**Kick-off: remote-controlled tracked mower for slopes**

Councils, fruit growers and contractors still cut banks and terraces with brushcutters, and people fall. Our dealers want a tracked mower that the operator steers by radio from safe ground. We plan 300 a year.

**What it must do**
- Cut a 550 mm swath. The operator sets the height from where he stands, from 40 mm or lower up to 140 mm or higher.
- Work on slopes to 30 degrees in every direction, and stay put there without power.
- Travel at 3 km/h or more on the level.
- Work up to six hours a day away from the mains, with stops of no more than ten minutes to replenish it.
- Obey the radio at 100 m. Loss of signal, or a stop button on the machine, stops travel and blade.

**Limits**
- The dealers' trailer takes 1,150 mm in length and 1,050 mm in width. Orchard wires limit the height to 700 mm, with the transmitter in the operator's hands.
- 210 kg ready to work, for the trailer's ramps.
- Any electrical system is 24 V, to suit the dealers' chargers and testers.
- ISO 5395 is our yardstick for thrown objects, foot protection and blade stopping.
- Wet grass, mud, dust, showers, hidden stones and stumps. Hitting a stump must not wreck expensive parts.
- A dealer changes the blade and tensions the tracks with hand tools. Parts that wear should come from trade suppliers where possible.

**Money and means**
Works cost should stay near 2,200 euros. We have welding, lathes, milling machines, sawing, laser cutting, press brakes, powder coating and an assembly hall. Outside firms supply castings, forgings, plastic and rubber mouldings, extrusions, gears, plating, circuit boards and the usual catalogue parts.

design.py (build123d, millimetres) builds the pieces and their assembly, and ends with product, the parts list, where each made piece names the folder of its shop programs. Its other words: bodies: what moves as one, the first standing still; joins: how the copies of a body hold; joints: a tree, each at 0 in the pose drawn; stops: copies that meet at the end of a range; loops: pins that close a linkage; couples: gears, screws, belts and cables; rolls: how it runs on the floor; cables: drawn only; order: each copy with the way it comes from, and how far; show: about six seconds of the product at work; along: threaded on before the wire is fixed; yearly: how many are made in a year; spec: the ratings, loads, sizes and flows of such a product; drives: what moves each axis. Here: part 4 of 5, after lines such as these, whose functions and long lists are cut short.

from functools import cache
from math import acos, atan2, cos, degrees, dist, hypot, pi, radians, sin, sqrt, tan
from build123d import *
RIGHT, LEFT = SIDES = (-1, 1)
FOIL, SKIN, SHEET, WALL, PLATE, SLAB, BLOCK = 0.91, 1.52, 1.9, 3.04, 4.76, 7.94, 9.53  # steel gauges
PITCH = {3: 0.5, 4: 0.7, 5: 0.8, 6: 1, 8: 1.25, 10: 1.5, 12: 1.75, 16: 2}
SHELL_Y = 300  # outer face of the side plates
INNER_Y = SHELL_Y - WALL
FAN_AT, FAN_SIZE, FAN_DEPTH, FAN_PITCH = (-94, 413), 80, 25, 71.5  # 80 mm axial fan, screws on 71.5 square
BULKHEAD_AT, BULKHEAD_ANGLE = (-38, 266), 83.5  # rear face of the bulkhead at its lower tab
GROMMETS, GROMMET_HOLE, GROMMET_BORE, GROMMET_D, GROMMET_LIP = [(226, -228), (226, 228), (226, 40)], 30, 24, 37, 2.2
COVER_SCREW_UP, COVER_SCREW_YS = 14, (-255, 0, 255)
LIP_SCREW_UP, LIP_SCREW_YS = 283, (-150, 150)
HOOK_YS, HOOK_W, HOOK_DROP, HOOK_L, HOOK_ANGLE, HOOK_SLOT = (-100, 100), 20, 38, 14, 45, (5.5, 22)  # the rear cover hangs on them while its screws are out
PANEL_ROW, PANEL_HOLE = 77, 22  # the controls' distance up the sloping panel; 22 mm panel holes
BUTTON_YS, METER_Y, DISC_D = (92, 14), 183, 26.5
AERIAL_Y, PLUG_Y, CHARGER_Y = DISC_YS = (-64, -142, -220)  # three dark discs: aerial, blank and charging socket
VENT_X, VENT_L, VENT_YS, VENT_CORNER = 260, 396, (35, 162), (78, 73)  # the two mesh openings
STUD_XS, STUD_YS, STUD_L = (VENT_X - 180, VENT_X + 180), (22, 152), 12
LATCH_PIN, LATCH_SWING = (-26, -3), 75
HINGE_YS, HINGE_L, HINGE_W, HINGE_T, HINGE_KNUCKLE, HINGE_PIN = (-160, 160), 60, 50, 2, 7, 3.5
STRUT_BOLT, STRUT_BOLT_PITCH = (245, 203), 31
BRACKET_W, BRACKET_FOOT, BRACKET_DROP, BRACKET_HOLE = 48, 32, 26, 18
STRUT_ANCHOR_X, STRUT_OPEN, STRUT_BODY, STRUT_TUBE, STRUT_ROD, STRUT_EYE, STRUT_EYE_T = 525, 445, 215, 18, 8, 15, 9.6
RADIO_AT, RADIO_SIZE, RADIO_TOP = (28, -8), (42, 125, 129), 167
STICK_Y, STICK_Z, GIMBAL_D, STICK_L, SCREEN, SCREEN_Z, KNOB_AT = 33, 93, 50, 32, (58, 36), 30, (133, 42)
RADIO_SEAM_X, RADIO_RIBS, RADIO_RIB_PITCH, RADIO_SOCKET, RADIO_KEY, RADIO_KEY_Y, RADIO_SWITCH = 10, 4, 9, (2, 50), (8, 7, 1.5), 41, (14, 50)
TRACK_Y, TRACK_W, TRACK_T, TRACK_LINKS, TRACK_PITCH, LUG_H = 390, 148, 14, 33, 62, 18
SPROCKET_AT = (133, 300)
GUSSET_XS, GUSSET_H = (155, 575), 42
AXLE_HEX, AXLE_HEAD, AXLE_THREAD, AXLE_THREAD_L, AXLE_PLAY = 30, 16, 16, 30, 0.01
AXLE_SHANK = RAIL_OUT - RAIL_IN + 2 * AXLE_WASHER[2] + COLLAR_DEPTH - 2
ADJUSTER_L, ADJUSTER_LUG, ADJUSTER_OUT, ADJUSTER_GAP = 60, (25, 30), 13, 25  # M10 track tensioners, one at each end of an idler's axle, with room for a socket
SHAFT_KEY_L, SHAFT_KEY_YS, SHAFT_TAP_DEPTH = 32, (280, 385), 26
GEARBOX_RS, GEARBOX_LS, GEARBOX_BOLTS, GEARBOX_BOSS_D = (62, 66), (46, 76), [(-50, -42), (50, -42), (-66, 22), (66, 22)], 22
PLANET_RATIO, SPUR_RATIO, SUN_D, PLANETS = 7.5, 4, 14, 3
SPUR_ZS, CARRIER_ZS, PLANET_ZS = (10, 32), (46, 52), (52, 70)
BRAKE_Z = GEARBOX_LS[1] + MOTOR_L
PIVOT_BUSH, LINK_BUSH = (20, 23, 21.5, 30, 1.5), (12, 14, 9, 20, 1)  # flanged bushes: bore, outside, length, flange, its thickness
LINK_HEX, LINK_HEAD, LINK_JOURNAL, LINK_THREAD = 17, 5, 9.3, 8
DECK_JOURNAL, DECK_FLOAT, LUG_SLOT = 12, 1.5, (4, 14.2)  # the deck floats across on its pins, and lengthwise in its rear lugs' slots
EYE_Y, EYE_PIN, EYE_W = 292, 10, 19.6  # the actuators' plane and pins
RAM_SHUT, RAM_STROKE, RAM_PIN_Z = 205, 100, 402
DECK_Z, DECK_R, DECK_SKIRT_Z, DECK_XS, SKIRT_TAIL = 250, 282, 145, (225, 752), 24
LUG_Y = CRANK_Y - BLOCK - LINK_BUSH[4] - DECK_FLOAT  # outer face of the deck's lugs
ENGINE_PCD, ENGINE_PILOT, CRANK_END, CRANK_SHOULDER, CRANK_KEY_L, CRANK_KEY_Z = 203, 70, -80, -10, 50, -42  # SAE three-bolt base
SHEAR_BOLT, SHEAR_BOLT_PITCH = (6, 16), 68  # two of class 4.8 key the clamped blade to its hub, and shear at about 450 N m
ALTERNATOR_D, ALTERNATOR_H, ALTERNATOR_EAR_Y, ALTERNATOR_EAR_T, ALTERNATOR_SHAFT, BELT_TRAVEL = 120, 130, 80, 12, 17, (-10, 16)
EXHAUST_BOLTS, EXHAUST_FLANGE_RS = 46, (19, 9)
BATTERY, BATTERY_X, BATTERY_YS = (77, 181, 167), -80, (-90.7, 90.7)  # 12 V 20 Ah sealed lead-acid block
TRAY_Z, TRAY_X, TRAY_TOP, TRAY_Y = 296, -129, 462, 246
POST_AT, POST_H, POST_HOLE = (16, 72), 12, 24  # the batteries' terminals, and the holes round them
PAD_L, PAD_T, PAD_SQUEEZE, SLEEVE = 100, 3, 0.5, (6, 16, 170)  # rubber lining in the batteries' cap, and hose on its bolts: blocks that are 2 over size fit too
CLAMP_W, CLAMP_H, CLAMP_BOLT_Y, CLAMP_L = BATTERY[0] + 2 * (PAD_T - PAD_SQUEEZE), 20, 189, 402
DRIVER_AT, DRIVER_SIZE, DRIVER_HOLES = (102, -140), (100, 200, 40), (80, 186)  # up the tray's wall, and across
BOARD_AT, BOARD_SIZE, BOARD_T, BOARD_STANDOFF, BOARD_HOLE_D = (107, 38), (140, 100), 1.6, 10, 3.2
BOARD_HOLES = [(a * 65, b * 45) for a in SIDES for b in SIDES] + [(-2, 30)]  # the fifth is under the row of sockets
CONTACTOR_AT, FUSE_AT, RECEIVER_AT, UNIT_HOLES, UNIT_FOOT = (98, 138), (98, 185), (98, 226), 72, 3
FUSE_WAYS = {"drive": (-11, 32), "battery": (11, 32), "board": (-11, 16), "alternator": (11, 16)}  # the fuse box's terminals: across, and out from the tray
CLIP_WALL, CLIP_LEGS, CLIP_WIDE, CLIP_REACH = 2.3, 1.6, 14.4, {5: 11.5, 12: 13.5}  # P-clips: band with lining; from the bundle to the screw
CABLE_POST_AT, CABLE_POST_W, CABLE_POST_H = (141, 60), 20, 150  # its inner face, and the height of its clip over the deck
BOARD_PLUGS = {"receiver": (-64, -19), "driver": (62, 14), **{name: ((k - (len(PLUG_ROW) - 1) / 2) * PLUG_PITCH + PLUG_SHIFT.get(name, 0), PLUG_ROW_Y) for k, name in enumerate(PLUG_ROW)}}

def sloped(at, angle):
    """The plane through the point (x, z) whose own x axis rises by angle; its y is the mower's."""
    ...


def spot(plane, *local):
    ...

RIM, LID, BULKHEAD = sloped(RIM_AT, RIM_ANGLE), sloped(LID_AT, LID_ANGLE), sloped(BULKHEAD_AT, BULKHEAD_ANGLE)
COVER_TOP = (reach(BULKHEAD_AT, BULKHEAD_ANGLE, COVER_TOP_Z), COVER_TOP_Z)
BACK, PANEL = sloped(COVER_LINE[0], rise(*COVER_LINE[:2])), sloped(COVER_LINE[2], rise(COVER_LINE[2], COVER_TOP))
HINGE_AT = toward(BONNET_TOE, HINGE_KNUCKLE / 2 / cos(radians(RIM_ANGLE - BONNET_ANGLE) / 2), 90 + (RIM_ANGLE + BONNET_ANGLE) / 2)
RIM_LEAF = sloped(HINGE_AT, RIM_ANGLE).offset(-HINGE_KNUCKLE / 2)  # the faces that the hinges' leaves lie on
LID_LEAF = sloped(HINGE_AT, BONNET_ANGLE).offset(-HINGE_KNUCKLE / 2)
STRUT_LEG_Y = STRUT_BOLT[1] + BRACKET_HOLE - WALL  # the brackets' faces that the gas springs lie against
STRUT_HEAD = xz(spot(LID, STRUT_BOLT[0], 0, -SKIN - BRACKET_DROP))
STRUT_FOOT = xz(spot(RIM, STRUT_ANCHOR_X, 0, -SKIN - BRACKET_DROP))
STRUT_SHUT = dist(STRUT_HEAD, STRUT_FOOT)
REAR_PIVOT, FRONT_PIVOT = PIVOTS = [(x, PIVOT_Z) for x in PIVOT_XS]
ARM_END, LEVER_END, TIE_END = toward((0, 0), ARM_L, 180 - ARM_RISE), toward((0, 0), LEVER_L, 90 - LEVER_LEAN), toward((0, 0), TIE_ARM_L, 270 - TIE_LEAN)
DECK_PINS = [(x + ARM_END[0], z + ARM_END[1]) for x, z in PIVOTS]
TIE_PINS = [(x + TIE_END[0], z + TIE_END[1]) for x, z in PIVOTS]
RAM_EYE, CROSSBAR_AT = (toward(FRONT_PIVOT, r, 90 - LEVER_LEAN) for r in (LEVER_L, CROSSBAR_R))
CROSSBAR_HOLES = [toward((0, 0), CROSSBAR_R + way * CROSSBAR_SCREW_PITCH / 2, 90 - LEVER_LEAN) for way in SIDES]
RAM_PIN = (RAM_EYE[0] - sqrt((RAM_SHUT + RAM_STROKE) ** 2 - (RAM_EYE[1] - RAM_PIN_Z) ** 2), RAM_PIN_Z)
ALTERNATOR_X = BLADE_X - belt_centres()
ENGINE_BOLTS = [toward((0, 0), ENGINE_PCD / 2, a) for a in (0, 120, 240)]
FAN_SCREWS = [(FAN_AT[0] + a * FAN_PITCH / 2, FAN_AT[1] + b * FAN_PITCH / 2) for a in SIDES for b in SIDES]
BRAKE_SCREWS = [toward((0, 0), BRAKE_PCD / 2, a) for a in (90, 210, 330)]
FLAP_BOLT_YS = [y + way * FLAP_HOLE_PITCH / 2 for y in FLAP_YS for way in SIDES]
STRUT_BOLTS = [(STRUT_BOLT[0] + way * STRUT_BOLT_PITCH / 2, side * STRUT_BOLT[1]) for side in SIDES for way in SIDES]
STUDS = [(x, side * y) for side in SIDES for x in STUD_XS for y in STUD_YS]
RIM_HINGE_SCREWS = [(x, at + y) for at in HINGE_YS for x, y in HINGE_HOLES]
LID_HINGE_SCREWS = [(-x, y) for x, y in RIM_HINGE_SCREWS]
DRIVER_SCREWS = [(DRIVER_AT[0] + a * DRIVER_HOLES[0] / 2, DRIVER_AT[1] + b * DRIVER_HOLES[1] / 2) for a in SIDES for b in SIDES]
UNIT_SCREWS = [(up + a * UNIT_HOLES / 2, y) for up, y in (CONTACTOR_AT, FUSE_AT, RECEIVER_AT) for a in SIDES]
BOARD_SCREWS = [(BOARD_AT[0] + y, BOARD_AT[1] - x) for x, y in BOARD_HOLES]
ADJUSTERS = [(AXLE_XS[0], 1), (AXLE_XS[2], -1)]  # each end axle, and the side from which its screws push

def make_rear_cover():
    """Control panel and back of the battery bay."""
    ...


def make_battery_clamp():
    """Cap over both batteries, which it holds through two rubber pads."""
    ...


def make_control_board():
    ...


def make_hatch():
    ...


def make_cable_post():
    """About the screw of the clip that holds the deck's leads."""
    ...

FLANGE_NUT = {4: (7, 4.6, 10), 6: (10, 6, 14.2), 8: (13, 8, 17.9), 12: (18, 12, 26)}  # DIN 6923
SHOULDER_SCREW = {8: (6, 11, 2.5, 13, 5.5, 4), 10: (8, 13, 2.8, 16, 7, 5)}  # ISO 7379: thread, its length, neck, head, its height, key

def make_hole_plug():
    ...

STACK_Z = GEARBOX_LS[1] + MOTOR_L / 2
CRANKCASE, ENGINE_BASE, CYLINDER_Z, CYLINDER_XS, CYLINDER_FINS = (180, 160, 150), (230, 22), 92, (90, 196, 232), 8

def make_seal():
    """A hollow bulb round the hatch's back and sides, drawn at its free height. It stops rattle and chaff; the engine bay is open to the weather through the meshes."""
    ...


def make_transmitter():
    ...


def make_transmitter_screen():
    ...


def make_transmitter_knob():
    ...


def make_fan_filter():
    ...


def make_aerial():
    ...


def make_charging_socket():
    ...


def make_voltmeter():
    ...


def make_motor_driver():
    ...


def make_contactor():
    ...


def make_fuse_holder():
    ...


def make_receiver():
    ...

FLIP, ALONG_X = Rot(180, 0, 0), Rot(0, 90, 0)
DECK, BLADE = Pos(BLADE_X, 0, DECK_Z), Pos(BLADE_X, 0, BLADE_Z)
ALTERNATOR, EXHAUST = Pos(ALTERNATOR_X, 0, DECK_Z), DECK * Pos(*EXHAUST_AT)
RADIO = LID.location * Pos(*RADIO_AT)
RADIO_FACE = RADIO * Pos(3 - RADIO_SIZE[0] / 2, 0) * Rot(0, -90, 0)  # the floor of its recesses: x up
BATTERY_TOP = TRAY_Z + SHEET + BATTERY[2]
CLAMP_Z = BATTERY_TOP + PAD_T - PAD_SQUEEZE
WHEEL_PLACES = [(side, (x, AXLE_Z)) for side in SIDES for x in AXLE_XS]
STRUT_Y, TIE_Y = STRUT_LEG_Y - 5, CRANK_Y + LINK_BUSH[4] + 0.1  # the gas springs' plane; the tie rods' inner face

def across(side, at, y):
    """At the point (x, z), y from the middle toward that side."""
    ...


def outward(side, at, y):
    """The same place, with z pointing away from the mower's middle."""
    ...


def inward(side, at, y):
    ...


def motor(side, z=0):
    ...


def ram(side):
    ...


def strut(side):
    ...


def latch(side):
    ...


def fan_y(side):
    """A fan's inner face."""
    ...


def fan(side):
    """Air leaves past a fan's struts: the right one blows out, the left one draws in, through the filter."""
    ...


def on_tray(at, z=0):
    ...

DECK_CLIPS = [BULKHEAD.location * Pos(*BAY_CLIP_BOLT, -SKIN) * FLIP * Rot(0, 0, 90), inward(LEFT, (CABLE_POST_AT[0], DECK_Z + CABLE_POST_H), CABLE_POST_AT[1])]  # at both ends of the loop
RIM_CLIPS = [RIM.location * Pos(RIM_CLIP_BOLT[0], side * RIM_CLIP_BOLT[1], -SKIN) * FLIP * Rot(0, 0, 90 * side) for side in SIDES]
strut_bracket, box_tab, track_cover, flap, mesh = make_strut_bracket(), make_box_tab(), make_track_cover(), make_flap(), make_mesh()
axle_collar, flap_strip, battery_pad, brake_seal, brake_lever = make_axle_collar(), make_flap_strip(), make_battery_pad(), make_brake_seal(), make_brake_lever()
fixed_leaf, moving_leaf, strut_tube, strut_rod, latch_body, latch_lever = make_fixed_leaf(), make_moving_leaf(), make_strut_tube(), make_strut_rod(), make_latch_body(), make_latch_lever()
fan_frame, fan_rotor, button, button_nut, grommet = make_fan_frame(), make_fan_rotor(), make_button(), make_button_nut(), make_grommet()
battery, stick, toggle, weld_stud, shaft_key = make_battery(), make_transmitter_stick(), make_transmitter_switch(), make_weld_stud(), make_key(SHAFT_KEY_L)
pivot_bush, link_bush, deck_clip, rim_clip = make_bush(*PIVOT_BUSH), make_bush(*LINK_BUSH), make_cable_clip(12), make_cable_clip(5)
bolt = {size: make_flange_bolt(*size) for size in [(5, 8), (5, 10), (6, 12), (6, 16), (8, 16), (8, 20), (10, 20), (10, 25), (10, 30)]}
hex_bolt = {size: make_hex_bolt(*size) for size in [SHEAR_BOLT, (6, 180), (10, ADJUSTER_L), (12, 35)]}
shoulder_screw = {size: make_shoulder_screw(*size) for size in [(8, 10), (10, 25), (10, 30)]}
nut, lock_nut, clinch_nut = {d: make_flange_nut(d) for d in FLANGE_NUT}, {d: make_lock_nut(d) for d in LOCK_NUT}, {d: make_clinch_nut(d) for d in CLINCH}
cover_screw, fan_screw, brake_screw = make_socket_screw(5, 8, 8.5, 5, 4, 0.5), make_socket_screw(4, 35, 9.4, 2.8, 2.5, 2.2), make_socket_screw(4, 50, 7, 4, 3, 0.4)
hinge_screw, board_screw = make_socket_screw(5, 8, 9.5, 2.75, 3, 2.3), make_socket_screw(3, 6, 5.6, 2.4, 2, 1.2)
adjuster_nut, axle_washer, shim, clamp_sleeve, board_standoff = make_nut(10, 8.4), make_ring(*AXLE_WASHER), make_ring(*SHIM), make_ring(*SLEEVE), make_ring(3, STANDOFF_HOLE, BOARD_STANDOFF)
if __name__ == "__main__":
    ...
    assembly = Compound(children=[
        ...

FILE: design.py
        Pos(BATTERY_X, 0, CLAMP_Z) * make_battery_clamp(),  # Battery clamp-1
        *[Pos(BATTERY_X, y, CLAMP_Z) * battery_pad for y in BATTERY_YS],  # Battery pad
        *[Pos(BATTERY_X, side * CLAMP_BOLT_Y, CLAMP_Z + SKIN) * hex_bolt[6, 180] for side in SIDES],  # Clamp bolt
        *[Pos(BATTERY_X, side * CLAMP_BOLT_Y, TRAY_Z + SHEET) * clamp_sleeve for side in SIDES],  # Clamp sleeve
        *[Pos(BATTERY_X, side * CLAMP_BOLT_Y, TRAY_Z) * FLIP * clinch_nut[6] for side in SIDES],  # Clamp nut
        on_tray(DRIVER_AT) * make_motor_driver(),  # Motor driver-1
        on_tray(CONTACTOR_AT) * make_contactor(),  # Contactor-1
        on_tray(FUSE_AT) * make_fuse_holder(),  # Fuse holder-1
        on_tray(RECEIVER_AT) * make_receiver(),  # Receiver-1
        *[on_tray(at, UNIT_FOOT) * bolt[5, 8] for at in DRIVER_SCREWS + UNIT_SCREWS],  # Tray bolt
        *[on_tray(at, -SHEET) * FLIP * clinch_nut[5] for at in DRIVER_SCREWS + UNIT_SCREWS],  # Tray nut
        on_tray(BOARD_AT, BOARD_STANDOFF - SHEET) * Rot(0, 0, -90) * make_control_board(),  # Control board-1
        *[on_tray(at, -SHEET) * board_standoff for at in BOARD_SCREWS],  # Board standoff
        *[on_tray(at, BOARD_STANDOFF - SHEET + BOARD_T) * board_screw for at in BOARD_SCREWS],  # Board screw
        *[BULKHEAD.location * Pos(*at) * grommet for at in GROMMETS],  # Grommet
        *[fan(side) * fan_frame for side in SIDES],  # Fan frame
        *[fan(side) * fan_rotor for side in SIDES],  # Fan rotor
        inward(LEFT, FAN_AT, INNER_Y) * make_fan_filter(),  # Fan filter-1
        *[outward(side, at, SHELL_Y) * fan_screw for side in SIDES for at in FAN_SCREWS],  # Fan screw
        *[inward(side, at, fan_y(side)) * nut[4] for side in SIDES for at in FAN_SCREWS],  # Fan nut
        Location() * make_rear_cover(),  # Rear cover-1
        *[BACK.location * Pos(COVER_SCREW_UP, y) * cover_screw for y in COVER_SCREW_YS],  # Cover screw
        *[BACK.location * Pos(COVER_SCREW_UP, y, -2 * SKIN) * FLIP * clinch_nut[5] for y in COVER_SCREW_YS],  # Cover nut
        *[BULKHEAD.location * Pos(LIP_SCREW_UP, y, -SKIN) * FLIP * cover_screw for y in LIP_SCREW_YS],  # Lip screw
        *[BULKHEAD.location * Pos(LIP_SCREW_UP, y, SKIN) * clinch_nut[5] for y in LIP_SCREW_YS],  # Lip nut
        PANEL.location * Pos(PANEL_ROW, METER_Y) * make_voltmeter(),  # Voltmeter-1
        PANEL.location * Pos(PANEL_ROW, BUTTON_YS[0]) * button,  # Stop button-1
        PANEL.location * Pos(PANEL_ROW, BUTTON_YS[0], -SKIN) * button_nut,  # Stop button nut-1
        PANEL.location * Pos(PANEL_ROW, BUTTON_YS[1]) * button,  # Start button-1
        PANEL.location * Pos(PANEL_ROW, BUTTON_YS[1], -SKIN) * button_nut,  # Start button nut-1
        PANEL.location * Pos(PANEL_ROW, AERIAL_Y) * make_aerial(),  # Aerial-1
        PANEL.location * Pos(PANEL_ROW, AERIAL_Y, -SKIN) * button_nut,  # Aerial nut-1
        PANEL.location * Pos(PANEL_ROW, PLUG_Y) * make_hole_plug(),  # Hole plug-1
        PANEL.location * Pos(PANEL_ROW, CHARGER_Y) * make_charging_socket(),  # Charging socket-1
        PANEL.location * Pos(PANEL_ROW, CHARGER_Y, -SKIN) * button_nut,  # Charging socket nut-1
        # cable clips
        across(LEFT, (CABLE_POST_AT[0], DECK_Z + CABLE_POST_H), CABLE_POST_AT[1] + SLAB / 2) * make_cable_post(),  # Cable post-1
        *[at * deck_clip for at in DECK_CLIPS],  # Deck clip
        *[at * rim_clip for at in RIM_CLIPS],  # Rim clip
        *[at * Pos(0, 0, CLIP_LEGS) * cover_screw for at in DECK_CLIPS + RIM_CLIPS],  # Clip screw
        *[at * Pos(0, 0, -SKIN) * FLIP * clinch_nut[5] for at in DECK_CLIPS[:1] + RIM_CLIPS],  # Clip nut
        # hatch
        Location() * make_hatch(),  # Hatch-1
        Location() * make_seal(),  # Hatch seal-1
        *[LID.location * Pos(VENT_X, 0, -SKIN) * Rot(0, 0, 90 - 90 * side) * mesh for side in SIDES],  # Mesh
        *[LID.location * Pos(*at, -SKIN) * FLIP * weld_stud for at in STUDS],  # Weld stud
        *[LID.location * Pos(*at, -SKIN - FOIL) * FLIP * nut[6] for at in STUDS],  # Mesh nut
        *[LID.location * Pos(STRUT_BOLT[0], side * (STRUT_BOLT[1] + BRACKET_HOLE), -SKIN) * Rot(0, 0, 90 - 90 * side) * strut_bracket for side in SIDES],  # Hatch bracket
        *[LID.location * Pos(*at) * bolt[5, 10] for at in STRUT_BOLTS],  # Bracket bolt
        *[LID.location * Pos(*at, -SKIN - WALL) * FLIP * clinch_nut[5] for at in STRUT_BOLTS],  # Bracket nut
        *[latch(side) * latch_body for side in SIDES],  # Latch body
        *[latch(side) * latch_lever for side in SIDES],  # Latch lever
        *[RIM_LEAF.location * Pos(0, y) * fixed_leaf for y in HINGE_YS],  # Fixed leaf
        *[LID_LEAF.location * Pos(0, y) * moving_leaf for y in HINGE_YS],  # Moving leaf
        *[RIM_LEAF.location * Pos(*at, HINGE_T) * hinge_screw for at in RIM_HINGE_SCREWS],  # Rim screw
        *[RIM_LEAF.location * Pos(*at, -SKIN) * FLIP * clinch_nut[5] for at in RIM_HINGE_SCREWS],  # Rim nut
        *[LID_LEAF.location * Pos(*at, HINGE_T) * hinge_screw for at in LID_HINGE_SCREWS],  # Hatch screw
        *[LID_LEAF.location * Pos(*at, -SKIN) * FLIP * clinch_nut[5] for at in LID_HINGE_SCREWS],  # Hatch nut
        *[strut(side) * strut_tube for side in SIDES],  # Gas spring tube
        *[strut(side) * strut_rod for side in SIDES],  # Gas spring rod
        *[inward(side, at, STRUT_LEG_Y) * shoulder_screw[8, 10] for side in SIDES for at in (STRUT_HEAD, STRUT_FOOT)],  # Gas spring screw
        *[outward(side, at, STRUT_LEG_Y + WALL) * nut[6] for side in SIDES for at in (STRUT_HEAD, STRUT_FOOT)],  # Gas spring nut
        # transmitter
        RADIO * make_transmitter(),  # Transmitter-1
        *[RADIO_FACE * Pos(STICK_Z, side * STICK_Y) * stick for side in SIDES],  # Transmitter stick
        RADIO_FACE * Pos(SCREEN_Z, 0) * make_transmitter_screen(),  # Transmitter screen-1
        RADIO_FACE * Pos(*KNOB_AT, 2) * make_transmitter_knob(),  # Transmitter knob-1
        RADIO_FACE * Pos(KNOB_AT[0], -KNOB_AT[1], 2) * toggle,  # Transmitter switch-1
        *[RADIO * Pos(RADIO_SWITCH[0], side * RADIO_SWITCH[1], RADIO_SIZE[2]) * toggle for side in SIDES],  # Transmitter switch
    ])


# ================================================================ product
SILVER, BLACK, ZINC, RUBBER, PLASTIC, GREY = "#b7bac1 paint", "#17171a paint", "zinc steel", "black rubber", "black plastic", "#3c3d41 plastic"
MILD, COLD_ROLLED, C45 = "mild steel S235", "steel DC01", "steel C45"
HAND = {RIGHT: "right", LEFT: "left"}
UP, DOWN, FORE, AFT, SIDEWAYS = (0, 0, 1), (0, 0, -1), (1, 0, 0), (-1, 0, 0), (0, 1, 0)


def made(material, finish, *names):
    return {name: {"folder": name.lower().replace(" ", "_"), "material": material, "finish": finish} for name in names}


def bought(title, *names, **more):
    return {name: {"bought": title, **more} for name in names}


def unit(title, *parts):
    """The parts of one bought unit: name, material, finish, grams and perhaps its threads."""
    return {name: {"bought": title, "material": material, "finish": finish, "grams": grams, **({"threads": threads[0]} if threads else {})}
            for name, material, finish, grams, *threads in parts}


def thread(male, d, z0, z1, at=(0, 0), pitch=None):
    return {"male": male, "d": d, "pitch": pitch or PITCH[d], "from": [*at, z0], "to": [*at, z1]}


def flange_bolts(d, length, grams, *names, finish=ZINC, locking=False):
    plating, lock = "yellow zinc" if finish == "brass" else "zinc", "with thread-locking patch" if locking else "serrated"
    return bought(f"hex flange bolt M{d} x {length}, class 8.8, {plating} plated, DIN 6921, {lock}", *names,
                  material="steel, class 8.8", finish=finish, grams=grams, threads=[thread(True, d, -1.5 * PITCH[d], -length)])


def flange_nuts(d, grams, *names):
    return bought(f"serrated flange nut M{d}, class 8, zinc plated, DIN 6923", *names,
                  material="steel, class 8", finish=ZINC, grams=grams, threads=[thread(False, d, 0, FLANGE_NUT[d][1])])


def shoulder_screws(d, length, grams, *names, locking=False):
    size, below, neck = SHOULDER_SCREW[d][:3]
    return bought(f"shoulder screw {d} x {length}, M{size}, ISO 7379, 12.9" + ", with thread-locking patch" * locking, *names,
                  material="steel, class 12.9", finish="blackened steel", grams=grams, threads=[thread(True, size, -neck, -below)])


def bushes(sizes, grams, *names):
    return bought("flanged plain bush {} x {} x {}, flange {}, plastic".format(*sizes), *names, material="filled PA6 with solid lubricant", finish=PLASTIC, grams=grams)


def panel_unit(title, name, material, finish, grams, neck):
    """With its nut, in a 22 mm hole."""
    return unit(title, (name, material, finish, grams, [thread(True, PANEL_HOLE, 0, -neck, pitch=1)]), (f"{name} nut", "brass", "nickel", 4, [thread(False, PANEL_HOLE, 0, -3, pitch=1)]))


def panel_button(name, action):
    return panel_unit(f"stainless vandal-proof push button, 22 mm hole, {action}, 24 V 5 A, with spade terminals", name, "stainless steel 304", "stainless steel", 24, 16)


def copies(name, count=1, first=1):
    return [f"{name}-{first + k}" for k in range(count)]


def on(side, name, count=1):
    """That side's copies of a piece that each side has so many of."""
    return copies(name, count, 1 + count * (side == LEFT))


def one(side, *names):
    return [on(side, name)[0] for name in names]


def handed(side, name):
    return f"{HAND[side].capitalize()} {name}-1"


def joined(how, some, other):
    return [[copy, other, how] for copy in some]


def point(side, at, y):
    return [at[0], side * y, at[1]]


def hinge(name, parent, at, axis=SIDEWAYS, **more):
    return {"name": name, "type": "hinge", "on": parent, "moves": name, "at": list(at), "axis": list(axis), **more}


def slide(name, parent, place, axis, travel, **more):
    return {"name": name, "type": "slide", "on": parent, "moves": name, "at": list(place.position), "axis": list((place * Pos(*axis)).position - place.position), "range": travel, **more}


def put(some, way=None, travel=None):
    return {"put": some, **({"from": list(way), "travel": travel} if way else {})}


def built(name, steps, way, travel):
    return [{"group": name, "steps": steps}, put([f"@{name}"], way, travel)]


def swing(pivot, fixed, moving, length):
    """How far an arm turns about the pivot until its end, now at moving, is that length from the fixed point."""
    a, b = dist(pivot, fixed), dist(pivot, moving)
    angle = lambda c: degrees(acos((a * a + b * b - c * c) / (2 * a * b)))
    return round(angle(length) - angle(dist(fixed, moving)), 2)


LIFT_SWING, HATCH_SWING = swing(FRONT_PIVOT, RAM_PIN, RAM_EYE, RAM_SHUT), swing(HINGE_AT, STRUT_FOOT, STRUT_HEAD, STRUT_OPEN)
WHEELS = [f"{HAND[side]} {name}" for side in SIDES for name in ("rear idler", "road wheel", "front idler")]
GEAR_MOTOR = "brushless gear motor 24 V 650 W 3000 rpm with Hall sensors, planetary gearbox and offset spur stage 30:1, hollow shaft 25"
ENGINE = ["Engine block-1", "Engine shroud-1", "Fuel tank-1", "Air cleaner-1", "Silencer-1", "Crankshaft-1"]
TRANSMITTER = ["Transmitter-1", *copies("Transmitter stick", 2), "Transmitter screen-1", "Transmitter knob-1", *copies("Transmitter switch", 3)]
TRAY_FIXINGS, FLAP_FIXINGS = len(DRIVER_SCREWS + UNIT_SCREWS), len(FLAP_BOLT_YS)
DECK_NUTS = [*copies("Guard nut", 4), *copies("Flap nut", FLAP_FIXINGS, FLAP_FIXINGS + 1)]
DECK_LUGS, DECK_RIBS = [*copies("Slotted lug", 2), *copies("Deck lug", 2)], [*copies("Cross rib", 2), *copies("Long rib", 2)]
PANEL_UNITS = ["Stop button", "Start button", "Aerial", "Charging socket"]

pieces = {
    **made(MILD, SILVER, "Side plate", "Front tube", "Rear tube", "Sill", "Right beam", "Left beam", "Inner rail", "Gusset", "Post", "Adjuster lug",
           "Short standoff", "Long standoff", "Pivot boss", "Actuator bracket", "Actuator cheek", "Rim bracket", "Hatch bracket"),
    **made(COLD_ROLLED, SILVER, "Rear channel", "Rear bay", "Battery tray", "Top frame", "Nose", "Rear cover", "Hatch", "Track cover"),
    **made(MILD, BLACK, "Right stay", "Left stay", "Lever", "Lever pin", "Front crank", "Rear crank", "Tie rod", "Crossbar", "Crossbar ear", "Box tab",
           "Deck top", "Deck skirt", "Deck cheek", "Deck lug", "Slotted lug", "Cross rib", "Long rib", "Toe bar", "Cable post"),
    **made(COLD_ROLLED, BLACK, "Right box", "Left box", "Mesh", "Belt guard", "Battery clamp", "Flap strip"),
    **made("cast steel", BLACK, "Wheel", "Sprocket"),
    **made(C45, ZINC, "Axle", "Drive shaft", "Link pin", "Deck pin", "Blade hub", "Blade retainer"),
    **made("aluminium 6061-T6", "aluminium", "Engine pulley"),
    **made(MILD, ZINC, "Wheel spacer", "Axle collar", "Pivot pin"),
    **made("wear steel 450 HB", BLACK, "Blade"),
    **made("stainless steel 304", "stainless steel", "Exhaust pipe", "Exhaust flange"),
    **made("rubber EPDM", RUBBER, "Flap", "Curtain"),
    **made("FR4", "green plastic", "Control board"),
    **made(MILD, ZINC, "End plate"),
    **bought(f"rubber track {TRACK_W} x {TRACK_PITCH} x {TRACK_LINKS}, steel cords and cores", "Track", material="rubber", finish="#2b2927 rubber", grams=10000, flexible=True),
    **unit(GEAR_MOTOR, ("Gearbox case", "aluminium", "aluminium", 2300, [thread(False, 8, 0, 20, at) for at in GEARBOX_BOLTS]), ("Gearbox cap", "aluminium", "aluminium", 200),
           ("Output gear", "hardened steel", "steel", 1400), ("Output bearing", "bearing steel", "steel", 75), ("Planet carrier", "hardened steel", "steel", 750),
           ("Motor rotor", "steel with magnets", "steel", 900), ("Motor stator", "electrical steel with copper coils", "copper", 1900),
           ("Motor frame", "aluminium", BLACK, 850, [thread(False, 4, BRAKE_Z, BRAKE_Z - 10, at) for at in BRAKE_SCREWS]), ("Motor bearing", "bearing steel", "steel", 30)),
    **unit("spring-applied brake set to 2.5 N m, 24 V, bore 14, 87 x 42.3, flange, with dust seal and lockable hand release", ("Brake body", "steel", "blackened steel", 1083),
           ("Brake disc", "friction lining on steel", "dark grey plastic", 80), ("Brake seal", "rubber", RUBBER, 5), ("Brake lever", "steel", ZINC, 45)),
    **unit("two-bolt flange bearing UCFL205 with sealed insert, bore 25, bolts 99 apart", ("Flange bearing housing", "cast iron", "#2d4f7c paint", 430),
           ("Flange bearing outer ring", "bearing steel", "steel", 105), ("Flange bearing inner ring", "bearing steel", "steel", 86)),
    **unit("electric linear actuator 24 V, 1500 N, 6 mm/s, stroke 100, 205 between pins, eyes 10, self-locking, with end switches",
           ("Actuator housing", "aluminium", "aluminium", 450), ("Actuator motor", "steel", "blackened steel", 273), ("Actuator rod", "stainless steel 304", "stainless steel", 277)),
    **unit("four-stroke petrol engine 224 cc, 4.4 kW, vertical shaft 25, 24 V starter, recoil starter, silencer with spark arrester, flywheel brake with ignition cut-out, released by a 24 V solenoid",
           ("Engine block", "aluminium", "aluminium", 8000, [thread(False, 10, 0, ENGINE_BASE[1], at) for at in ENGINE_BOLTS]), ("Engine shroud", "PA6-GF30", "#b5231c plastic", 900),
           ("Fuel tank", "HDPE", PLASTIC, 500), ("Air cleaner", "PP", PLASTIC, 300), ("Silencer", "aluminised steel", "blackened steel", 900,
            [{"male": False, "d": 6, "pitch": 1, "from": [0, side * EXHAUST_BOLTS / 2, 0], "to": [-12, side * EXHAUST_BOLTS / 2, 0]} for side in SIDES]),
           ("Crankshaft", "forged steel with iron flywheel", "steel", 3800, [thread(False, 10, CRANK_END, CRANK_END + 28)])),
    **unit("alternator 28 V 40 A with regulator and 71 mm pulley", ("Alternator body", "aluminium", "aluminium", 2200, [thread(False, 8, 0, ALTERNATOR_EAR_T, (0, side * ALTERNATOR_EAR_Y)) for side in SIDES]),
           ("Alternator rotor", "steel", "steel", 1400)),
    **bought("cogged V-belt AX, 13 x 8, inside length 710", "Belt", material="rubber", finish=RUBBER, grams=78, flexible=True),
    **unit("gas spring 8/18, filled to 60 N, stroke 175, 445 long over screwed-on eyes 8", ("Gas spring tube", "steel", BLACK, 125), ("Gas spring rod", "hardened steel", "chrome", 95)),
    **unit("butt hinge 60 x 50 x 2, stainless", ("Fixed leaf", "stainless steel 304", "stainless steel", 32), ("Moving leaf", "stainless steel 304", "stainless steel", 26)),
    **unit("flush lever latch, snap-in, 80 x 28 cut-out, with spring catch and key lock", ("Latch body", "PA6-GF30", PLASTIC, 26), ("Latch lever", "PA6-GF30", PLASTIC, 14)),
    **bought("self-adhesive edge seal with a hollow bulb of EPDM foam, 20 N a metre when shut, for 1.5 mm sheet, 1.9 m", "Hatch seal", material="EPDM foam rubber", finish=RUBBER, grams=140, flexible=True),
    **unit("2.4 GHz ten-channel radio transmitter with screen", ("Transmitter", "ABS", "white plastic", 400), ("Transmitter stick", "aluminium", "chrome", 15),
           ("Transmitter screen", "glass", "#6f7b80 plastic", 12), ("Transmitter knob", "ABS", PLASTIC, 3), ("Transmitter switch", "brass", "chrome", 3)),
    **bought("2.4 GHz ten-channel receiver, 5 V, with failsafe and aerial socket, in a flanged case", "Receiver", material="ABS", finish=PLASTIC, grams=35),
    **panel_unit("2.4 GHz low-profile disc aerial for a metal panel, 22 mm hole, with coaxial lead", "Aerial", "ASA", GREY, 12, 12),
    **panel_unit("keyed two-pole charging socket 24 V 10 A with a flat cap, 22 mm hole", "Charging socket", "PA6-GF30", GREY, 16, 12),
    **bought(f"self-adhesive soft rubber strip {PAD_L} x {PAD_T}, 115 long", "Battery pad", material="rubber", finish=RUBBER, grams=40),
    **bought("soft rubber hose {} x {}, {} long".format(*SLEEVE), "Clamp sleeve", material="rubber", finish=RUBBER, grams=35),
    **bought("sealed lead-acid battery 12 V 20 Ah, 181 x 77 x 167, M5 terminals", "Battery", material="ABS case", finish=PLASTIC, grams=6000),
    **bought("two-channel brushless motor driver 24 V, 2 x 35 A, 70 A peak, with Hall inputs", "Motor driver", material="aluminium", finish="aluminium", grams=850),
    **bought("DC contactor 100 A, coil 24 V 0.3 A", "Contactor", material="PA6-GF30", finish=PLASTIC, grams=280),
    **bought("covered three-way fuse holder with one feed: strip fuses of 80 A and 50 A, blade fuse of 10 A", "Fuse holder", material="PA6-GF30", finish=PLASTIC, grams=110),
    **bought("snap-in panel voltmeter 8 to 60 V, cut-out 62 x 30", "Voltmeter", material="ABS", finish="#39343a plastic", grams=30),
    **unit("axial fan 80 x 80 x 25, 24 V 2 W, 64 m3/h", ("Fan frame", "PBT", PLASTIC, 44), ("Fan rotor", "PBT", PLASTIC, 30)),
    **bought(f"dust filter for an {FAN_SIZE} mm fan, fine mesh in a flat frame", "Fan filter", material="PA6", finish=PLASTIC, grams=6),
    **panel_button("Stop button", "latching"), **panel_button("Start button", "momentary"),
    **bought("hole plug 22 mm, flat head 26.5, panel 0.8 to 3.2", "Hole plug", material="PA6", finish=GREY, grams=1.5),
    **{name: {"bought": f"cable clip DIN 3016, rubber-lined steel, for {d} mm, screw M5", "material": "steel", "finish": RUBBER, "grams": grams} for name, d, grams in (("Deck clip", 12, 7.2), ("Rim clip", 5, 4.8))},
    **bought("quick-fit grommet with tapered lead-in, hole 30, bore 24, panel 1.6, soft EPDM", "Grommet", material="rubber", finish=RUBBER, grams=4, flexible=True),
    **unit("deep groove ball bearing 6204-2RS, 20 x 47 x 14, sealed and greased", ("Bearing outer ring", "bearing steel", "steel", 74), ("Bearing inner ring", "bearing steel", "steel", 32)),
    **bought("bore circlip DIN 472 47 x 1.75, groove 49.5 x 1.85", "Circlip", material="spring steel", finish="blackened steel", grams=6.5, flexible=True),
    **bushes(PIVOT_BUSH, 3.8, "Pivot bush"), **bushes(LINK_BUSH, 0.8, "Tie bush", "Deck bush", "Slot bush"),
    **bought(f"parallel key DIN6885 A 8 x 7 x {SHAFT_KEY_L}, steel C45", "Shaft key", material=C45, finish="steel", grams=13.3),
    **bought(f"parallel key DIN6885 A 8 x 7 x {CRANK_KEY_L}, steel C45", "Crank key", material=C45, finish="steel", grams=21.2),
    **bought(f"weld stud M6 x {STUD_L}, ISO 13918 PT, steel 4.8, copper plated", "Weld stud", material="steel 4.8", finish=SILVER, grams=2.6, threads=[thread(True, 6, 2, STUD_L)]),
    **flange_bolts(5, 8, 3.9, "Tray bolt"), **flange_bolts(5, 10, 4.2, "Bracket bolt", finish="brass"),
    **flange_bolts(6, 12, 7.5, "Box bolt", "Guard bolt", "Exhaust bolt"), **flange_bolts(6, 16, 8.2, "Flap bolt", finish="brass", locking=True),
    **flange_bolts(8, 16, 15.9, "Track cover bolt", "Alternator bolt"), **flange_bolts(8, 16, 15.9, "Crossbar screw", locking=True), **flange_bolts(8, 20, 17.1, "Gearbox bolt", "Stay bolt"),
    **flange_bolts(10, 20, 27.6, "Engine bolt", locking=True), **flange_bolts(10, 25, 30.1, "Shaft bolt", locking=True), **flange_bolts(10, 30, 32.6, "Hub bolt", locking=True),
    **bought("hexagon bolt M{} x {}, class 4.8, zinc plated, ISO 4018, with thread-locking patch, as a shear bolt".format(*SHEAR_BOLT), "Blade bolt",
             material="steel 4.8", finish=ZINC, grams=5.6, threads=[thread(True, SHEAR_BOLT[0], -1.5, -SHEAR_BOLT[1])]),
    **flange_nuts(4, 1.5, "Fan nut"), **flange_nuts(6, 3.7, "Mesh nut", "Gas spring nut"), **flange_nuts(8, 7.9, "Stay nut", "Actuator nut"), **flange_nuts(12, 22.3, "Bearing nut"),
    **shoulder_screws(8, 10, 11.3, "Gas spring screw"), **shoulder_screws(10, 25, 29.7, "Actuator screw"), **shoulder_screws(10, 30, 32.8, "Rod screw", locking=True),
    **bought(f"ISO4017 M10x{ADJUSTER_L}", "Adjuster screw"), **bought("ISO4017 M12x35", "Bearing bolt"),
    **bought("hexagon bolt M6 x 180, part threaded, class 8.8, zinc plated, DIN 931", "Clamp bolt", material="steel, class 8.8", finish=ZINC, grams=42, threads=[thread(True, 6, -150, -180)]),
    **bought("ISO4762 M5x8", "Cover screw", "Lip screw", "Clip screw", finish="stainless steel"), **bought("ISO4762 M4x50", "Brake screw"),
    **bought("flanged button head screw M4 x 35, ISO 7380-2, A2", "Fan screw", material="stainless steel 304", finish="stainless steel", grams=4, threads=[thread(True, 4, -1.4, -35)]),
    **bought("ISO7380 M5x8", "Rim screw", "Hatch screw", finish="stainless steel"), **bought("ISO7045 M3x6", "Board screw"),
    **bought("ISO4032 M10", "Adjuster nut"), **bought("ISO7040 M12", "Pivot nut"), **bought("ISO7040 M16", "Axle nut"), **bought("ISO7089 M20", "Axle washer"), **bought("ISO7089 M8", "Crossbar shim"),
    **bought("CLINCH M5", "Tray nut", "Cover nut", "Lip nut", "Rim nut", "Hatch nut", "Bracket nut", "Clip nut"), **bought("CLINCH M6", "Clamp nut", "Box nut", "Guard nut", "Flap nut"), **bought(f"STANDOFF M3x{BOARD_STANDOFF}", "Board standoff"),
}
pieces["Axle"]["threads"] = [thread(True, AXLE_THREAD, -AXLE_SHANK - 1.6 * PITCH[AXLE_THREAD], -AXLE_SHANK - AXLE_THREAD_L)]
for name, journal in (("Link pin", LINK_JOURNAL), ("Deck pin", DECK_JOURNAL)):  # set with thread locker, which isn't listed as a join
    pieces[name]["threads"] = [thread(True, LINK_THREAD, -journal - 1.6 * PITCH[LINK_THREAD], -journal - BLOCK)]
for name, more in (("Front crank", [LEVER_END, *CROSSBAR_HOLES]), ("Rear crank", [])):
    pieces[name]["threads"] = [{**thread(False, LINK_THREAD, 0, 0), "from": [x, -BLOCK / 2, z], "to": [x, BLOCK / 2, z]} for x, z in (ARM_END, TIE_END, *more)]

bodies = {
    "chassis": ["Side plate-1"],
    "lift": [*copies("Lever pin", 2), *copies("Lever", 2), *copies("Front crank", 2), "Crossbar-1", *copies("Crossbar ear", 2), *copies("Crossbar shim", 4), *copies("Crossbar screw", 4),
             *copies("Rod screw", 2), *[f"{name}-{n}" for name in ("Pivot nut", "Link pin", "Deck pin") for n in (2, 4)]],
    "deck": ["Deck top-1", "Deck skirt-1", *copies("Deck cheek", 2), "Toe bar-1", *DECK_RIBS, *DECK_LUGS, *copies("Deck bush", 2), *ENGINE[:-1], *copies("Engine bolt", 3), "Exhaust pipe-1", "Exhaust flange-1", *copies("Exhaust bolt", 2),
             "Alternator body-1", *copies("Alternator bolt", 2), "Belt-1", "Belt guard-1", *copies("Guard bolt", 4), "Curtain-1", "Flap strip-2", *copies("Flap bolt", 10, 11),
             *DECK_NUTS, "Cable post-1", "Deck clip-2", "Clip screw-2"],
    "blade": ["Crankshaft-1", "Crank key-1", "Engine pulley-1", "Blade hub-1", "Blade-1", *copies("Blade bolt", 2), "Blade retainer-1", "Hub bolt-1"],
    "alternator": ["Alternator rotor-1"],
    "hatch": ["Hatch-1", "Hatch seal-1", *copies("Mesh", 2), *copies("Weld stud", 8), *copies("Mesh nut", 8), *copies("Hatch bracket", 2), *copies("Bracket bolt", 4), *copies("Bracket nut", 4),
              *copies("Latch body", 2), *copies("Moving leaf", 2), *copies("Hatch screw", 4), *copies("Hatch nut", 4), "Gas spring screw-1", "Gas spring screw-3", "Gas spring nut-1", "Gas spring nut-3"],
    "transmitter": TRANSMITTER,
    **{name: [f"Wheel-{k + 1}", *copies("Bearing outer ring", 2, 2 * k + 1), f"Circlip-{k + 1}"] for k, name in enumerate(WHEELS)},
}
joints = [
    hinge("lift", "chassis", point(LEFT, FRONT_PIVOT, 0), range=[LIFT_SWING, 0], holds_by=["Actuator rod-1", "Actuator housing-1"]),
    hinge("deck", "lift", point(LEFT, DECK_PINS[1], 0)),
    hinge("blade", "deck", DECK.position, DOWN),
    hinge("alternator", "deck", ALTERNATOR.position, DOWN),
    hinge("hatch", "chassis", point(LEFT, HINGE_AT, 0), range=[0, HATCH_SWING], after={f"{HAND[side]} latch": LATCH_SWING for side in SIDES}, holds_by="hand"),  # the latches hold it shut and the gas springs open
    slide("transmitter", "hatch", RADIO, UP, [0, 100], loose=True),
    *[hinge(name, "chassis", point(side, at, TRACK_Y)) for name, (side, at) in zip(WHEELS, WHEEL_PLACES)],
]
couples = [
    {"follows": "alternator", "drive": "blade", "between": ["Alternator rotor-1", "Engine pulley-1"], "belt": "Belt-1"},
    *[{"follows": name, "drive": f"{HAND[side]} sprocket", "between": [f"Wheel-{k + 1}", *one(side, "Sprocket")], "belt": one(side, "Track")[0]}
      for k, (name, (side, _)) in enumerate(zip(WHEELS, WHEEL_PLACES))],
]
drives = [{"joint": "blade", "by": ["Engine block-1", "Crankshaft-1"], "rated": 13, "peak": 14, "speed": 18000, "brake": True}]
joins = [
    ["Battery tray-1", "Rear bay-1", "weld"], ["Top frame-1", "Rear bay-1", "weld"], ["Nose-1", "Top frame-1", "weld"], *joined("weld", copies("Rim bracket", 2), "Top frame-1"),
    *joined("weld", ["Deck skirt-1", *copies("Deck cheek", 2), *DECK_LUGS, *DECK_RIBS], "Deck top-1"), *joined("weld", copies("Deck cheek", 2), "Deck skirt-1"),
    *joined("weld", copies("Deck cheek", 2), "Toe bar-1"), *joined("weld", copies("Crossbar ear", 2), "Crossbar-1"),
    *joined("weld", DECK_LUGS[:2], "Cross rib-1"), *joined("weld", DECK_LUGS[2:], "Cross rib-2"), *[join for rib in DECK_RIBS[2:] for join in joined("weld", DECK_RIBS[:2], rib)],
    *joined("weld", copies("Weld stud", 8), "Hatch-1"),  # stud welds; all other welds are MIG, stitched on thin sheet, and TIG on the exhaust
    *joined("press", copies("Hatch nut", 4), "Hatch-1"), *joined("snap", copies("Latch body", 2), "Hatch-1"),
    ["Hatch seal-1", "Hatch-1", "glue"], *joined("glue", copies("Battery pad", 2), "Battery clamp-1"), *joined("press", copies("Rim nut", 4), "Top frame-1"),
    *joined("press", [*copies("Tray nut", TRAY_FIXINGS), *copies("Clamp nut", 2), *copies("Board standoff", len(BOARD_HOLES))], "Battery tray-1"),
    *joined("press", copies("Cover nut", 3), "Rear bay-1"), *joined("snap", copies("Grommet", 3), "Rear bay-1"),
    *joined("press", copies("Lip nut", 2), "Rear cover-1"), *joined("snap", ["Voltmeter-1", "Hole plug-1"], "Rear cover-1"),
    *joined("press", DECK_NUTS, "Deck top-1"), *joined("press", copies("Flap nut", FLAP_FIXINGS), "Rear channel-1"), *[[f"Box nut-{n}", f"Box tab-{n}", "press"] for n in range(1, 7)],
    ["Cable post-1", "Deck top-1", "weld"], ["Clip nut-1", "Rear bay-1", "press"], *joined("press", copies("Clip nut", 2, 2), "Top frame-1"),
    ["Exhaust flange-1", "Exhaust pipe-1", "weld"], *[[f"Bracket nut-{n + 1}", f"Hatch bracket-{n // 2 + 1}", "press"] for n in range(4)],
    *[[f"Deck bush-{n}", f"Deck lug-{n}", "press"] for n in (1, 2)], *[[f"Pivot bush-{n}", f"Pivot boss-{n}", "press"] for n in range(1, 5)],
    *[join for k in range(len(WHEELS)) for join in joined("press", copies("Bearing outer ring", 2, 2 * k + 1), f"Wheel-{k + 1}")],  # a light press; lip and circlip locate them
]
loops, stops = [], []

for side in SIDES:
    hand, plate, beam, first = HAND[side], one(side, "Side plate")[0], handed(side, "beam"), 1 + 2 * (side == LEFT)
    bodies |= {
        f"{hand} sprocket": [*one(side, "Output gear", "Drive shaft", "Sprocket", "Flange bearing inner ring", "End plate", "Shaft bolt"), *on(side, "Shaft key", 2)],
        f"{hand} carrier": one(side, "Planet carrier"), f"{hand} rotor": one(side, "Motor rotor", "Brake disc"),
        f"{hand} rear crank": [*one(side, "Pivot pin", "Rear crank", "Slot bush"), f"Pivot nut-{first}", f"Link pin-{first}", f"Deck pin-{first}"],
        f"{hand} tie rod": [*one(side, "Tie rod"), *on(side, "Tie bush", 2)],
        f"{hand} actuator": one(side, "Actuator housing", "Actuator motor"), f"{hand} ram": one(side, "Actuator rod"),
        f"{hand} latch": one(side, "Latch lever"), f"{hand} gas spring": one(side, "Gas spring tube"), f"{hand} gas rod": one(side, "Gas spring rod"),
        f"{hand} fan": one(side, "Fan rotor"),
    }
    joints += [
        hinge(f"{hand} sprocket", "chassis", point(side, SPROCKET_AT, TRACK_Y)),
        hinge(f"{hand} carrier", "chassis", motor(side, CARRIER_ZS[0]).position), hinge(f"{hand} rotor", "chassis", motor(side, STACK_Z).position),
        hinge(f"{hand} rear crank", "chassis", point(side, REAR_PIVOT, INNER_Y)), hinge(f"{hand} tie rod", "lift", point(side, TIE_PINS[1], TIE_Y)),
        hinge(f"{hand} actuator", "chassis", ram(side).position), slide(f"{hand} ram", f"{hand} actuator", ram(side), FORE, [-RAM_STROKE, 0]),
        hinge(f"{hand} latch", "hatch", (latch(side) * Pos(LATCH_PIN[0], 0, LATCH_PIN[1])).position, (0, -1, 0), range=[0, LATCH_SWING], holds_by=one(side, "Latch lever", "Latch body")),  # by its own spring catch
        hinge(f"{hand} gas spring", "hatch", strut(side).position), slide(f"{hand} gas rod", f"{hand} gas spring", strut(side), FORE, [0, STRUT_OPEN - STRUT_SHUT]),
        hinge(f"{hand} fan", "chassis", point(side, FAN_AT, fan_y(side) + FAN_DEPTH / 2)),
    ]
    loops += [{"between": ["deck", f"{hand} rear crank"], "at": point(side, DECK_PINS[0], LUG_Y - SLAB / 2), "axis": list(SIDEWAYS), "type": "slot", "along": list(FORE)}]
    loops += [{"between": pair, "at": point(side, at, y), "axis": list(SIDEWAYS)} for pair, at, y in [
        ([f"{hand} tie rod", f"{hand} rear crank"], TIE_PINS[0], TIE_Y), ([f"{hand} ram", "lift"], RAM_EYE, EYE_Y), ([f"{hand} gas rod", "chassis"], STRUT_FOOT, STRUT_Y)]]
    stops += [{"joint": "hatch", "at": HATCH_SWING, "between": one(side, "Gas spring rod", "Gas spring tube")}]
    couples += [
        {"follows": f"{hand} carrier", "drive": f"{hand} sprocket", "ratio": -SPUR_RATIO, "between": one(side, "Planet carrier", "Output gear"), "unit": True},  # teeth not drawn
        {"follows": f"{hand} rotor", "drive": f"{hand} carrier", "ratio": PLANET_RATIO, "between": one(side, "Motor rotor", "Planet carrier"), "unit": True},
    ]
    drives += [
        {"joint": f"{hand} sprocket", "by": one(side, "Motor stator", "Motor rotor"), "rated": 56, "peak": 110, "speed": 600, "brake": True},
        {"joint": f"{hand} ram", "by": one(side, "Actuator housing", "Actuator rod"), "rated": 1500, "peak": 1500, "speed": 6, "brake": True},  # no brake, but a self-locking screw
    ]
    joins += [
        *joined("weld", ["Rear bay-1", "Battery tray-1", "Rear channel-1", "Front tube-1", "Rear tube-1", "Top frame-1", "Nose-1", beam, *on(side, "Gusset", len(GUSSET_XS)), *on(side, "Pivot boss", 2),
                         *one(side, "Sill", "Post", "Long standoff", "Actuator bracket", "Actuator cheek")], plate),
        *joined("weld", [*one(side, "Inner rail", "Sill"), *on(side, "Gusset", len(GUSSET_XS)), *on(side, "Adjuster lug", 4)[:2], *on(side, "Short standoff", 2)], beam),
        *joined("weld", [*on(side, "Gusset", len(GUSSET_XS)), *on(side, "Adjuster lug", 4)[2:]], one(side, "Inner rail")[0]), *joined("weld", on(side, "Box tab", 3), handed(side, "box")),
        [*one(side, "Post", "Sill"), "weld"], [*one(side, "Lever pin", "Lever"), "weld"], *joined("press", on(side, "Tie bush", 2), one(side, "Tie rod")[0]),
    ]

order = [  # each weldment is coated after its last weld, before bushes, bearings and screws go in
    put(["Rear bay-1"]), put(copies("Cover nut", 3), -BACK.z_dir, 10), put(["Clip nut-1"], BULKHEAD.z_dir, 10),
    *built("tray", [put(["Battery tray-1"]), put([*copies("Tray nut", TRAY_FIXINGS), *copies("Board standoff", len(BOARD_HOLES))], FORE, 15), put(copies("Clamp nut", 2), DOWN, 10)], UP, 300),
]
for side in SIDES:
    out, back = (0, side, 0), (0, -side, 0)
    order += [put(one(side, "Side plate"), out, 20), put([*on(side, "Pivot boss", 2), *one(side, "Actuator bracket")], back, 40)]
    if side == RIGHT:
        order += [{"group": "rear channel", "steps": [put(["Rear channel-1"]), put(copies("Flap nut", FLAP_FIXINGS), FORE, 30)]},
                  put(["@rear channel"], back, 620), put(["Front tube-1", "Rear tube-1"], back, 620)]
    order += [
        *built(f"{HAND[side]} beam", [put([handed(side, "beam")]), put(one(side, "Inner rail"), DOWN, 90), put(on(side, "Gusset", len(GUSSET_XS)), back, 70), put(one(side, "Sill"), UP, 20),
                                      put([*on(side, "Adjuster lug", 4)[:2], *on(side, "Short standoff", 2)], out, 20), put(on(side, "Adjuster lug", 4)[2:], back, 20)], out, 40),
        put(one(side, "Post", "Long standoff", "Actuator cheek"), out, 160),
    ]
order += [
    *built("top frame", [put(["Top frame-1"]), put([*copies("Rim bracket", 2), *copies("Rim nut", 4)], -RIM.z_dir, 60), put(copies("Clip nut", 2, 2), RIM.z_dir, 10)], UP, 90),
    put(["Nose-1"], FORE, 150),
]
for side in SIDES:
    hand, out, back, first = HAND[side], (0, side, 0), (0, -side, 0), 1 + 2 * (side == LEFT)
    order += [
        {"group": f"{hand} gear motor", "steps": [
            put([*one(side, "Gearbox case", "Gearbox cap", "Output gear", "Planet carrier", "Motor rotor", "Motor stator", "Motor frame"), *on(side, "Output bearing", 2), *on(side, "Motor bearing", 4)]),
            put(one(side, "Brake body", "Brake disc", "Brake seal", "Brake lever"), back, 40), put(on(side, "Brake screw", 3), back, 55)]},
        {"put": [f"@{hand} gear motor"], "path": [[0, -side * 12, 0], [0, 0, 100], [0, -side * 60, 0], [0, 0, 300]]},
        put(on(side, "Gearbox bolt", 4), out, 170),
        *built(f"{hand} drive shaft", [put(one(side, "Drive shaft")), put(on(side, "Shaft key", 2), (side, 0, 0), 20), put(one(side, "Sprocket"), out, 80)], out, 220),
        *built(f"{hand} stay", [put([handed(side, "stay")]), put(one(side, "Flange bearing housing", "Flange bearing outer ring", "Flange bearing inner ring"), back, 80),
                                put(on(side, "Bearing bolt", 2), out, 40), put(on(side, "Bearing nut", 2), back, 60)], out, 100),
        put(on(side, "Stay bolt", 2), DOWN, 100), put(on(side, "Stay nut", 2), UP, 14), put(one(side, "End plate"), out, 30), put(one(side, "Shaft bolt"), out, 40),
    ]
    for k in range(3 * (side == LEFT), 3 + 3 * (side == LEFT)):
        rings = lambda n: [f"Bearing outer ring-{2 * k + n}", f"Bearing inner ring-{2 * k + n}"]
        washers = [[name] for name in copies("Axle washer", 4, 4 * k + 1)]
        order += [
            *built(WHEELS[k], [put([f"Wheel-{k + 1}"]), put(rings(1), out, 60), put([f"Wheel spacer-{3 * k + 2}"], out, 50), put(rings(2), out, 40), put([f"Circlip-{k + 1}"], out, 20),
                               put([f"Wheel spacer-{3 * k + 1}"], back, 20), put([f"Wheel spacer-{3 * k + 3}"], out, 20), put(washers[1], back, 20), put(washers[2], out, 20)], DOWN, 130),
            put(washers[3], out, 30), put([f"Axle-{k + 1}"], out, 150), put(washers[0], back, 50), put([f"Axle collar-{k + 1}"], back, 45), put([f"Axle nut-{k + 1}"], back, 30),
        ]
    for n, (_, way) in enumerate(2 * ADJUSTERS, 2 * first - 1):
        order += built(f"adjuster {n}", [put([f"Adjuster screw-{n}"]), put([f"Adjuster nut-{n}"], (-way, 0, 0), 42)], (way, 0, 0), 31)
    order += [
        {"put": one(side, "Actuator housing", "Actuator motor", "Actuator rod"), "turn": {"at": point(side, RAM_PIN, EYE_Y), "axis": list(UP), "angle": -side * 1.2},
         "path": [[24, 0, 0], [0, -side * 110, 0], [-130, 0, 0], [0, 0, 300]]},  # with its rod drawn in, it also comes out through the window
        put(one(side, "Actuator screw"), out, 50), put(one(side, "Actuator nut"), back, 20), put(on(side, "Pivot bush", 2), out, 30),
        *built(f"{hand} cranks", [put(one(side, "Tie rod")), put(on(side, "Tie bush", 2), back, 15), put(one(side, "Rear crank", "Front crank"), back, 15),
                                  put(copies("Link pin", 2, first), out, 25)], back, 60),
        put(one(side, "Pivot pin"), out, 60),
        *built(f"{hand} lever", [put(one(side, "Lever")), put(one(side, "Lever pin"), out, 60)], out, 60),
        put(on(side, "Pivot nut", 2), back, 25),
    ]
for side in SIDES:
    out, back = (0, side, 0), (0, -side, 0)
    tabs = [step for tab, nut in zip(on(side, "Box tab", 3), on(side, "Box nut", 3)) for step in built(tab.lower(), [put([tab]), put([nut], out, 10)], back, 12)]
    order += [put(one(side, "Rod screw"), out, 60), *built(f"{HAND[side]} box", [put([handed(side, "box")]), *tabs], out, 60),
              {"put": on(side, "Box bolt", 3), "path": [[0, -side * 90, 0], [-110, 0, 0], [0, 0, 300]]}]
order += [
    *built("crossbar", [put(["Crossbar-1"]), *[put(one(side, "Crossbar ear"), (0, side, 0), 20) for side in SIDES]], DOWN, 420),
    *[step for side in SIDES for step in (put(on(side, "Crossbar shim", 2), DOWN, 40), {"put": on(side, "Crossbar screw", 2), "path": [[0, -side * 30, 0], [20, 0, -20], [0, 0, -400]]})],
    *built("deck", [put(["Deck top-1"]), put(DECK_NUTS[:4], UP, 10), put(DECK_NUTS[4:], AFT, 10), put(["Deck skirt-1"], DOWN, 20), put([*DECK_LUGS, "Cable post-1"], UP, 20),
                    put(DECK_RIBS[:2], UP, 130), put(DECK_RIBS[2:], UP, 50), *[put(one(side, "Deck cheek"), (0, side, 0), 20) for side in SIDES], put(["Toe bar-1"], FORE, 50),
                    *[put(one(side, "Slot bush", "Deck bush"), (0, side, 0), 30) for side in SIDES]], DOWN, 420),
    *[put(on(side, "Deck pin", 2), (0, -side, 0), 150) for side in SIDES],
    {"put": ["Alternator body-1", "Alternator rotor-1"], "path": [[0, 0, 40], [12, 0, 0], [0, 0, 340]]}, put(copies("Alternator bolt", 2), DOWN, 120),
    put(ENGINE, UP, 440), put(copies("Engine bolt", 3), DOWN, 120),
    {"group": "exhaust", "steps": [put(["Exhaust pipe-1"]), put(["Exhaust flange-1"], AFT, 15)]},
    {"put": ["@exhaust"], "path": [[4, 0, 0], [0, 84, 0], [-160, 0, 0], [0, -30, 400]]}, {"put": copies("Exhaust bolt", 2), "path": [[16, 0, 0], [0, 0, 300]]},
    put(["Crank key-1"], FORE, 15), put(["Engine pulley-1"], DOWN, 110), {"put": ["Belt-1"], "in_place": "opened"},  # endless, laid on with the alternator slid forward
    put(["Blade hub-1"], DOWN, 90), put(["Belt guard-1"], DOWN, 120), put(copies("Guard bolt", 4), DOWN, 120),
    put(["Blade-1"], DOWN, 40), put(["Blade retainer-1"], DOWN, 30), put(["Hub bolt-1"], DOWN, 60), put(copies("Blade bolt", 2), DOWN, 40),
    put(copies("Flap", 5), AFT, 30), put(["Flap strip-1"], AFT, 30), put(copies("Flap bolt", 10), AFT, 30),
    put(["Curtain-1"], DOWN, 120), put(["Flap strip-2"], FORE, 30), put(copies("Flap bolt", 10, 11), FORE, 30), put(["Fan filter-1"], UP, 220),
]
for side in SIDES:
    out, back = (0, side, 0), (0, -side, 0)
    order += [
        {"put": one(side, "Track"), "in_place": "opened"},  # endless, levered on with both end axles slid inward
        put(one(side, "Track cover"), out, 30), put(on(side, "Track cover bolt", 3), out, 30),
        put(one(side, "Fan frame", "Fan rotor"), UP, 220), put(on(side, "Fan screw", 4), out, 45), put(on(side, "Fan nut", 4), back, 12),
    ]
order += [
    put(copies("Grommet", 3), BULKHEAD.z_dir, 15), put(copies("Battery", 2), UP, 300), put(copies("Clamp sleeve", 2), UP, 300),
    *built("battery clamp", [put(["Battery clamp-1"]), put(copies("Battery pad", 2), DOWN, 30)], UP, 130), put(copies("Clamp bolt", 2), UP, 300),
    put(["Motor driver-1", "Contactor-1", "Fuse holder-1", "Receiver-1"], UP, 200), put(["Control board-1"], AFT, 80),
    put([*copies("Tray bolt", TRAY_FIXINGS), *copies("Board screw", len(BOARD_HOLES))], AFT, 80),
    {"put": ["Deck clip-1"], "path": [[90, 0, 0], [0, 0, 300]]}, {"put": ["Clip screw-1"], "path": [list(BULKHEAD.z_dir * -90), [0, 0, 300]]},
    *[{"put": [name], "path": [[0, -20, 0], [0, 0, 250]]} for name in ("Deck clip-2", "Clip screw-2")],
    *[{"put": [name], "path": [list(RIM.z_dir * -15), [0, -side * 60, 0], [0, 0, 80]]} for n, side in enumerate(SIDES) for name in (f"Rim clip-{n + 1}", f"Clip screw-{n + 3}")],
    *built("rear cover", [put(["Rear cover-1"]), put(copies("Lip nut", 2), BULKHEAD.z_dir, 10), put(["Voltmeter-1", "Hole plug-1", *[f"{name}-1" for name in PANEL_UNITS]], PANEL.z_dir, 45),
                          put([f"{name} nut-1" for name in PANEL_UNITS], -PANEL.z_dir, 45)], sloped(COVER_TOP, BULKHEAD_ANGLE + HOOK_ANGLE).x_dir, 300),
    put(copies("Cover screw", 3), BACK.z_dir, 20), put(copies("Lip screw", 2), -BULKHEAD.z_dir, 70),
]
for side in SIDES:
    out, back, (head, foot), (head_nut, foot_nut) = (0, side, 0), (0, -side, 0), on(side, "Gas spring screw", 2), on(side, "Gas spring nut", 2)
    order += [
        {"group": f"{HAND[side]} gas spring", "steps": [put(one(side, "Hatch bracket")), put(on(side, "Bracket nut", 2), -LID.z_dir, 40),
                                                       put(one(side, "Gas spring tube", "Gas spring rod"), back, 50), put([head], back, 40), put([head_nut], out, 12)]},
        {"put": [f"@{HAND[side]} gas spring"], "path": [[0, -side * 30, 0], [0, 0, 100]]}, put([foot], back, 30), {"put": [foot_nut], "path": [[0, side * 10, 0], [0, 0, -30], [0, -side * 60, 0]]},
    ]
order += [
    {"group": "hatch", "steps": [
        put(["Hatch-1"]), put(copies("Hatch nut", 4), -LID_LEAF.z_dir, 10), put(copies("Weld stud", 8), -LID.z_dir, 50), put(copies("Mesh", 2), -LID.z_dir, 80),
        put(copies("Mesh nut", 8), -LID.z_dir, 15), put(["Hatch seal-1"], -RIM.z_dir, 30), put([*copies("Fixed leaf", 2), *copies("Moving leaf", 2)], UP, 30),
        put(copies("Hatch screw", 4), LID_LEAF.z_dir, 15),
        *[{"put": one(side, "Latch body", "Latch lever"), "path": [list(LID.z_dir * 11.5), list(LID.x_dir * 18), list(LID.z_dir * 40)]} for side in SIDES]]},
    {"put": ["@hatch"], "path": [list(LID.x_dir * 10), [0, 0, 120]]},
    put(copies("Rim screw", 4), RIM.z_dir, 15), put(copies("Bracket bolt", 4), LID.z_dir, 20), put(TRANSMITTER, UP, 50),
]


# ================================================================ harness
def lead(d, colour, *runs):
    """A cable. Each run is a body and the corners of its way on that body; between two runs it hangs free."""
    through = []
    for body, *corners in runs:
        points = [Vector(p) for p in corners]
        ways = [(b - a).normalized() for a, b in zip(points, points[1:])]
        stations = [(points[0], ways[0])]
        for corner, u, v in zip(points[1:], ways, ways[1:]):
            tangent = 3.3 * d * tan(radians(u.get_angle(v)) / 2)
            stations += [(corner - u * tangent, u), (corner + v * tangent, v)]
        through += [[body, [round(c, 1) for c in at], [round(c, 3) for c in way]] for at, way in [*stations, (points[-1], ways[-1])]]
    return {"d": d, "finish": f"{colour} rubber", "through": through}


def rising(at, z):
    """Straight up from a terminal."""
    return [Vector(at), Vector(at.X, at.Y, z)]


def from_board(plug, z, out=18):
    at = (on_tray(BOARD_AT, BOARD_STANDOFF - SHEET + BOARD_T) * Rot(0, 0, -90) * Pos(*BOARD_PLUGS[plug])).position
    return [at, *rising(at - Vector(out, 0), z)]


def from_driver(k, z, shift=0):
    return rising(on_tray((DRIVER_AT[0] + DRIVER_SIZE[0] / 2 + 8, DRIVER_AT[1] + (k - 2.5) * 26 + shift), 16).position, z)


def from_unit(at, length, y, out, z):
    return rising(on_tray((at[0] + length / 2 + 8, at[1] + y), out).position, z)


def from_fuse(way, z, shift=0):
    y, out = FUSE_WAYS[way]
    return from_unit(FUSE_AT, 54, y, out + shift, z)


def from_post(side, z, shift=0):
    return rising(Vector(BATTERY_X + POST_AT[0] + shift, side * (BATTERY_YS[1] + POST_AT[1]), BATTERY_TOP + POST_H), z)


def from_panel(y, deep):
    return [spot(PANEL, PANEL_ROW, y, -deep), spot(PANEL, PANEL_ROW, y, -deep - 20)]


def through_grommet(k, y, z, before, after):
    at = spot(BULKHEAD, *GROMMETS[k], 0) + Vector(0, y, z)
    return [at - Vector(before, 0), at + Vector(after, 0)]


def in_clip(clip, d, along, offset=(0, 0)):
    """Two points of a cable's way through a clip."""
    return [(clip * Pos(offset[0] - CLIP_REACH[d], y, d / 2 + CLIP_WALL + offset[1])).position for y in along]


def to_deck(y, z, lane, offset):
    """Through the middle grommet, and down the bulkhead through its clip, where the loop to the deck begins."""
    return [*through_grommet(2, y, z, 30, lane), *in_clip(DECK_CLIPS[0], 12, (-55, 20), offset)]


def on_deck(offset):
    """From the loop's end up through the clip on the post."""
    return in_clip(DECK_CLIPS[1], 12, (-20, 30), offset)


def from_rectifier(side):
    """Out at the alternator's side and down it, to pass low under the tank."""
    return [(ALTERNATOR_X + 15, side * y, z) for y, z in ((18, RECTIFIER_Z - 8), (85, RECTIFIER_Z - 8), (85, LOW_Z))]
